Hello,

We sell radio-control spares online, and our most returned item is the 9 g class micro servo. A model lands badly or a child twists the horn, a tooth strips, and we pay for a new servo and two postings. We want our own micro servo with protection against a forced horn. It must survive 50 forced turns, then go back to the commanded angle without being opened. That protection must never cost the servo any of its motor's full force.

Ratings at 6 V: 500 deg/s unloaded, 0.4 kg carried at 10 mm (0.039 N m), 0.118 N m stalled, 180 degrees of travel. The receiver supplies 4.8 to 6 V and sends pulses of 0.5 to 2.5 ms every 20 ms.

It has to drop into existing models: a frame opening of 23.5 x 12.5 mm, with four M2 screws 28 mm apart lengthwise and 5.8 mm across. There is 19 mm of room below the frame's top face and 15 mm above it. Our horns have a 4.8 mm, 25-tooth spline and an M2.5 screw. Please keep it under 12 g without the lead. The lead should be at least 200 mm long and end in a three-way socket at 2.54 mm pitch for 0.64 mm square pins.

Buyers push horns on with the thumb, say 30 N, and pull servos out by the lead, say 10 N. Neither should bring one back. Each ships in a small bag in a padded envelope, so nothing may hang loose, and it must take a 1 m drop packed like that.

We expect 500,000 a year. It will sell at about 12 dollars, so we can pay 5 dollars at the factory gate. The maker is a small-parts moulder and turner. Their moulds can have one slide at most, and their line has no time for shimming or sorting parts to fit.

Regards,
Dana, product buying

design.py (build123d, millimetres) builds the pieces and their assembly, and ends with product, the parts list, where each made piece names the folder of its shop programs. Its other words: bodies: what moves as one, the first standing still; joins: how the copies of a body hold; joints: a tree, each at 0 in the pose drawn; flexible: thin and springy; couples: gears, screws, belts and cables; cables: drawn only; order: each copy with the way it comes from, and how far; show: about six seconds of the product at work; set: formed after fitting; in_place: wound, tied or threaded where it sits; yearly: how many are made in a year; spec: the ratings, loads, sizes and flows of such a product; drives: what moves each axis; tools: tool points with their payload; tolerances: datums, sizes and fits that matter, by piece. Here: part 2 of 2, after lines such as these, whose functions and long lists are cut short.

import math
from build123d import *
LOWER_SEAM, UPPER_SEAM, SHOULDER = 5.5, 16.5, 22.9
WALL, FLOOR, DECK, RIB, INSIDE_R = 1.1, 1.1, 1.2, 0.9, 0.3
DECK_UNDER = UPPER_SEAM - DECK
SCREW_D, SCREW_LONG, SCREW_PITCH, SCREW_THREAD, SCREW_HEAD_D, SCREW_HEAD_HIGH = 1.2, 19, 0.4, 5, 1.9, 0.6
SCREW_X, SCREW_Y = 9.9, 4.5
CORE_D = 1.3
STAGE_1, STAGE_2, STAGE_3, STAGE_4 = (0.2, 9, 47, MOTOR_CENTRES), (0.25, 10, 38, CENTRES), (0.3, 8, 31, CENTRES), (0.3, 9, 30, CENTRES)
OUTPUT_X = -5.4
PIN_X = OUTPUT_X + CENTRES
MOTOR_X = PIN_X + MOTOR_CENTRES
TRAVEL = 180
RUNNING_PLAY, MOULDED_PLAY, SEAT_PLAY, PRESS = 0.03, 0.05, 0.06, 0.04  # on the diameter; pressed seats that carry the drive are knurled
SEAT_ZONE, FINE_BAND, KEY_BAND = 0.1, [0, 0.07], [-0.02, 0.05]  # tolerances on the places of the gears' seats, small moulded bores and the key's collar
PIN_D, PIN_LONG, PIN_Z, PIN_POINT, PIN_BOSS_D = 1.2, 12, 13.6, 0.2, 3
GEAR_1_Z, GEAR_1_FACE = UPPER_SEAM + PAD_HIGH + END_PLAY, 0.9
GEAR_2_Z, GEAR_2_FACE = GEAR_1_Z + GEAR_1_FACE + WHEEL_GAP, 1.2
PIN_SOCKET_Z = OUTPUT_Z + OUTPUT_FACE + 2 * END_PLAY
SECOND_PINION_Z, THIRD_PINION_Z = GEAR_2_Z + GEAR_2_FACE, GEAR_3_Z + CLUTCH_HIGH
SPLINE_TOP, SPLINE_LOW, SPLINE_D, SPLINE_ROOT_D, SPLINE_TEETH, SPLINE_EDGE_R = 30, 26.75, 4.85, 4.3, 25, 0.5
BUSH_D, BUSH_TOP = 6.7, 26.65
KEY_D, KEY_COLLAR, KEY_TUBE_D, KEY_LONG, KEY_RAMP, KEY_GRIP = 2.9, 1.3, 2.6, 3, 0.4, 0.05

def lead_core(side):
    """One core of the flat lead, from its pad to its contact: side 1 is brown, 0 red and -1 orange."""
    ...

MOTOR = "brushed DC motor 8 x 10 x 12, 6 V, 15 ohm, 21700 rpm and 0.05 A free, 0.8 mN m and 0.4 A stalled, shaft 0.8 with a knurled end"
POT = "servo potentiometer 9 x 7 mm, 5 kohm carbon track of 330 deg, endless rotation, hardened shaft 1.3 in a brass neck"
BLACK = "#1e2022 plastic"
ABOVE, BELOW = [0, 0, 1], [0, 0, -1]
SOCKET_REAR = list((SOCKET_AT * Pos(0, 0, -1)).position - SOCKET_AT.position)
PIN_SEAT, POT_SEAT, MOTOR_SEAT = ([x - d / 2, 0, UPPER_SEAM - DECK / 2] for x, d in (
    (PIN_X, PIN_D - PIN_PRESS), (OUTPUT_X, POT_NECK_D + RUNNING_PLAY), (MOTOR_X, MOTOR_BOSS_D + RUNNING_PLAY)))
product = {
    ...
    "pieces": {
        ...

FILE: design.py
        "Bottom cover": {"folder": "bottom_cover", "material": "ABS", "finish": BLACK},
        "Output shaft": {"folder": "output_shaft", "material": "brass C360", "finish": "brass"},
        "Output bush": {"folder": "output_bush", "material": "phosphor bronze", "finish": "bronze"},
        "Output gear": {"folder": "output_gear", "material": "brass C360", "finish": "brass"},
        "Gear pin": {"folder": "gear_pin", "material": "bearing steel 100Cr6", "finish": "steel"},
        "Sensor key": {"folder": "sensor_key", "material": "acetal (POM)", "finish": "#f0ede2 plastic"},
        # Cold-drawn bar, not heat treated: ductile enough for its stake, and harder than the brass gear that it drives
        "Third pinion": {"folder": "third_pinion", "material": "stainless steel 304", "finish": "steel", "set": True},
        "Third wheel": {"folder": "third_wheel", "material": "PA6-GF30", "finish": "#e4dfcf plastic"},
        "Clutch ring": {"folder": "clutch_ring", "material": "zinc", "finish": "zinc"},
        "Clutch spring": {"folder": "clutch_spring", "material": "stainless spring steel 301", "finish": "steel", "flexible": True},
        "Second pinion": {"folder": "second_pinion", "material": "brass C360", "finish": "brass"},
        "Second wheel": {"folder": "second_wheel", "material": "acetal (POM)", "finish": "#f0ede2 plastic"},
        "First gear": {"folder": "first_gear", "material": "PA6", "finish": "#f0ede2 plastic"},
        "Motor pinion": {"folder": "motor_pinion", "material": "brass C360", "finish": "brass"},
        "Board": {"folder": "board", "material": "FR4", "finish": "green plastic"},
        "Case screw": {"bought": "pan-head tapping screw PA1.2 x 19, cross recess", "material": "steel", "finish": "nickel", "grams": 0.17,
                       "threads": [{"male": True, "d": SCREW_D, "pitch": -SCREW_PITCH, "from": [0, 0, SCREW_THREAD - SCREW_LONG], "to": [0, 0, -SCREW_LONG]}]},
        "Motor can": {"bought": MOTOR, "material": "steel", "finish": "zinc steel", "grams": 2.2},
        "Motor brush cap": {"bought": MOTOR, "material": "PA6", "finish": "black plastic", "grams": 0.2},
        "Motor rotor": {"bought": MOTOR, "material": "steel", "finish": "steel", "grams": 0.8},
        "Potentiometer": {"bought": POT, "material": "PBT", "finish": "#6fb04a plastic", "grams": 0.5},
        "Potentiometer shaft": {"bought": POT, "material": "steel", "finish": "steel", "grams": 0.1},
        "Socket housing": {"bought": "JR servo socket housing, 3 ways at 2.54 mm", "material": "PA6", "finish": "#26282a plastic", "grams": 0.15},
        "Socket contact": {"bought": "female crimp contact for 0.64 mm square pins, 3 A", "material": "phosphor bronze", "finish": "tin", "grams": 0.06, "flexible": True},
        "Tie": {"bought": "plastic-coated twist tie, 2 mm wide", "material": "PVC", "finish": "white plastic", "grams": 0.15},
    },
    "bodies": {
        "case": ["Middle case-1"],
        "output": ["Output shaft-1", "Output gear-1", "Sensor key-1", "Potentiometer shaft-1"],
        # The wheel turns with the ring by their face teeth, and slips only when it is forced; both are listed in one body
        "third gear": ["Third pinion-1", "Clutch ring-1", "Clutch spring-1", "Clutch spring-2", "Third wheel-1"],
        "second gear": ["Second pinion-1", "Second wheel-1"],
        "first gear": ["First gear-1"],
        "rotor": ["Motor rotor-1", "Motor pinion-1"],
    },
    "joins": [
        ["Output bush-1", "Top cover-1", "press"],
        ["Output gear-1", "Output shaft-1", "press"],
        ["Motor pinion-1", "Motor rotor-1", "press"],
        ["Sensor key-1", "Output shaft-1", "press"],
        ["Sensor key-1", "Potentiometer shaft-1", "press"],
        ["Gear pin-1", "Middle case-1", "press"],
        ["Second wheel-1", "Second pinion-1", "press"],
        ["Clutch ring-1", "Third pinion-1", "press"],
        ["Third pinion-1", "Clutch ring-1", "stake"],
        ["Motor can-1", "Middle case-1", "glue"],
        ["Potentiometer-1", "Middle case-1", "glue"],
        ["Board-1", "Motor brush cap-1", "solder"],
        ["Board-1", "Potentiometer-1", "solder"],
        # The contacts are crimped on the lead's cores, which alone tie the socket to the servo; that crimp is not listed
        *[[f"Socket contact-{k}", "Socket housing-1", "snap"] for k in (1, 2, 3)],
    ],
    "joints": [
        # The range is the controller's. There is no stop, which a forced horn would break: it turns right round, and is driven back the short way.
        {"name": "output", "type": "hinge", "on": "case", "moves": "output", "at": [OUTPUT_X, 0, BUSH_TOP], "axis": ABOVE, "range": [-TRAVEL / 2, TRAVEL / 2]},
        {"name": "third gear", "type": "hinge", "on": "case", "moves": "third gear", "at": [PIN_X, 0, THIRD_PINION_Z], "axis": ABOVE},
        # It runs on the potentiometer's shaft, which turns with the output; hinged to the case
        {"name": "second gear", "type": "hinge", "on": "case", "moves": "second gear", "at": [OUTPUT_X, 0, GEAR_2_Z], "axis": ABOVE},
        {"name": "first gear", "type": "hinge", "on": "case", "moves": "first gear", "at": [PIN_X, 0, GEAR_1_Z], "axis": ABOVE},
        {"name": "rotor", "type": "hinge", "on": "case", "moves": "rotor", "at": [MOTOR_X, 0, DECK_UNDER], "axis": ABOVE},
    ],
    "couples": [
        {"follows": "third gear", "drive": "output", "ratio": -STAGE_4[2] / STAGE_4[1], "between": ["Third pinion-1", "Output gear-1"]},
        {"follows": "second gear", "drive": "third gear", "ratio": -STAGE_3[2] / STAGE_3[1], "between": ["Second pinion-1", "Third wheel-1"]},
        {"follows": "first gear", "drive": "second gear", "ratio": -STAGE_2[2] / STAGE_2[1], "between": ["First gear-1", "Second wheel-1"]},
        {"follows": "rotor", "drive": "first gear", "ratio": -STAGE_1[2] / STAGE_1[1], "between": ["Motor pinion-1", "First gear-1"]},
    ],
    # The moulds are tuned to hold the gears' seats closer than the general tolerance, and the key's collar on its tight side.
    "tolerances": {
        "Middle case": {"datums": [[0, SCREW_Y, UPPER_SEAM], PIN_SEAT, POT_SEAT], "features": [
            {"at": PIN_SEAT, "size": FINE_BAND, "position": SEAT_ZONE},
            {"at": POT_SEAT, "size": FINE_BAND, "position": SEAT_ZONE},
            {"at": MOTOR_SEAT, "position": SEAT_ZONE},
        ]},
        "Top cover": {"features": [{"at": [PIN_X + PIN_D / 2, 0, PIN_SOCKET_Z + WALL / 2], "size": FINE_BAND}]},
        "First gear": {"features": [{"at": [0, 0, GEAR_1_FACE], "d": PIN_D + MOULDED_PLAY, "size": FINE_BAND}]},
        "Sensor key": {"features": [{"at": [0, 0, KEY_COLLAR / 2], "d": KEY_D + PRESS, "size": KEY_BAND}]},
    },
    # At 6 V the motor gives 508 deg/s unloaded, and 0.126 N m stalled at 0.885 a stage.
    "drives": [{"joint": "output", "by": ["Motor can-1", "Motor rotor-1"], "rated": 0.039, "peak": 0.118, "speed": 500, "brake": False}],
    # The rated load is 0.4 kg on the user's horn, 10 mm from the axis; the tool point stands on the axis
    "tools": [{"on": "Output shaft-1", "at": [OUTPUT_X, 0, SPLINE_TOP], "payload_kg": 0.4}],
    # Supply: 4.8 to 6 V from the receiver, on the red core to J1.2 and back from J1.1 on the brown one (26 AWG, 2 A).
    # The stalled servo takes 0.44 A; the board is rated for 0.7 A.
    # Logic: 4.1 to 5.3 V, 7 mA, through diode D1, for controller U1 and the potentiometer.
    # Command: pulses of 0.5 to 2.5 ms every 20 ms, on the orange core to J1.3 and through diode D2 to U1.
    # Motor: the H-bridge Q1 to Q4 (3.8 A) feeds its two tags, which are soldered into the board.
    # U1's firmware, which closes the loop and cuts the motor after 5 s of blockage, is not part of this design
    # Sensor: the potentiometer's three legs are soldered into the board; its wiper goes to U1's converter.
    # R3 and C5 hold that input at 0 V in the track's gap, which lies 165 deg or more from mid travel.
    # There is no brake and no stop button: the drive ends when the supply is taken away.
    "cables": [
        {"d": CORE_D, "finish": "#6b2420 plastic", "through": lead_core(1)},
        {"d": CORE_D, "finish": "#dc1e14 plastic", "through": lead_core(0)},
        {"d": CORE_D, "finish": "#f58a1f plastic", "through": lead_core(-1)},
    ],
    # Before the board goes in, the lead is threaded through the bottom cover and soldered. Each clutch is greased and tried for its
    # torque. The potentiometer is centred before the output goes on, and the train is greased. These are not among the steps
    "order": [
        {"group": "motor", "steps": [
            {"put": ["Motor can-1", "Motor brush cap-1", "Motor rotor-1"]},
            {"put": ["Motor pinion-1"], "from": ABOVE, "travel": 5},
        ]},
        {"group": "second gear", "steps": [
            {"put": ["Second wheel-1"]},
            {"put": ["Second pinion-1"], "from": ABOVE, "travel": 5},
        ]},
        {"group": "clutch", "steps": [
            {"put": ["Clutch ring-1"]},
            {"put": ["Third wheel-1"], "from": ABOVE, "travel": 5},
            {"put": ["Clutch spring-2"], "from": ABOVE, "travel": 5},
            {"put": ["Clutch spring-1"], "from": ABOVE, "travel": 5},
            {"put": ["Third pinion-1"], "from": ABOVE, "travel": 5},
        ]},
        {"group": "output", "steps": [
            {"put": ["Output gear-1"]},
            {"put": ["Output shaft-1"], "from": ABOVE, "travel": 8},
            {"put": ["Sensor key-1"], "from": BELOW, "travel": 5},
        ]},
        {"group": "head", "steps": [
            {"put": ["Top cover-1"]},
            {"put": ["Output bush-1"], "from": BELOW, "travel": 12},
        ]},
        {"put": ["Middle case-1"]},
        {"put": ["Gear pin-1"], "from": ABOVE, "travel": 6},
        {"put": ["Potentiometer-1", "Potentiometer shaft-1"], "from": BELOW, "travel": 22},
        {"put": ["@motor"], "from": BELOW, "travel": 18},
        {"put": ["Board-1"], "from": BELOW, "travel": 6},
        {"put": ["First gear-1"], "from": ABOVE, "travel": 12},
        {"put": ["@second gear"], "from": ABOVE, "travel": 12},
        {"put": ["@clutch"], "from": ABOVE, "travel": 10},
        {"put": ["@output"], "from": ABOVE, "travel": 8},
        {"put": ["@head"], "from": ABOVE, "travel": 16},
        {"put": ["Bottom cover-1"], "from": BELOW, "travel": 8},
        {"put": [f"Case screw-{k}" for k in (1, 2, 3, 4)], "from": BELOW, "travel": 22},
        {"put": ["Socket housing-1"], "from": ABOVE, "travel": 25},
        {"put": [f"Socket contact-{k}" for k in (1, 2, 3)], "from": SOCKET_REAR, "travel": 15},
        {"put": ["Tie-1"], "in_place": "wound"},
    ],
    "show": [
        {"move": {"output": TRAVEL / 2}, "seconds": 1.2},
        {"move": {"output": -TRAVEL / 2}, "seconds": 2.2},
        {"move": {"output": TRAVEL / 4}, "seconds": 1.6},
        {"move": {"output": 0}, "seconds": 1},
    ],
    # The mass is an estimate without the lead; the name rounds it down to 9 g. The power is the board's rating.
    "spec": {"grams": 10, "volts": 6, "watts": 4.1, "loads": [{"joint": "output", "newton_metres": 0.29}], "mates": [["Output shaft-1", "M2.5"]]},
}
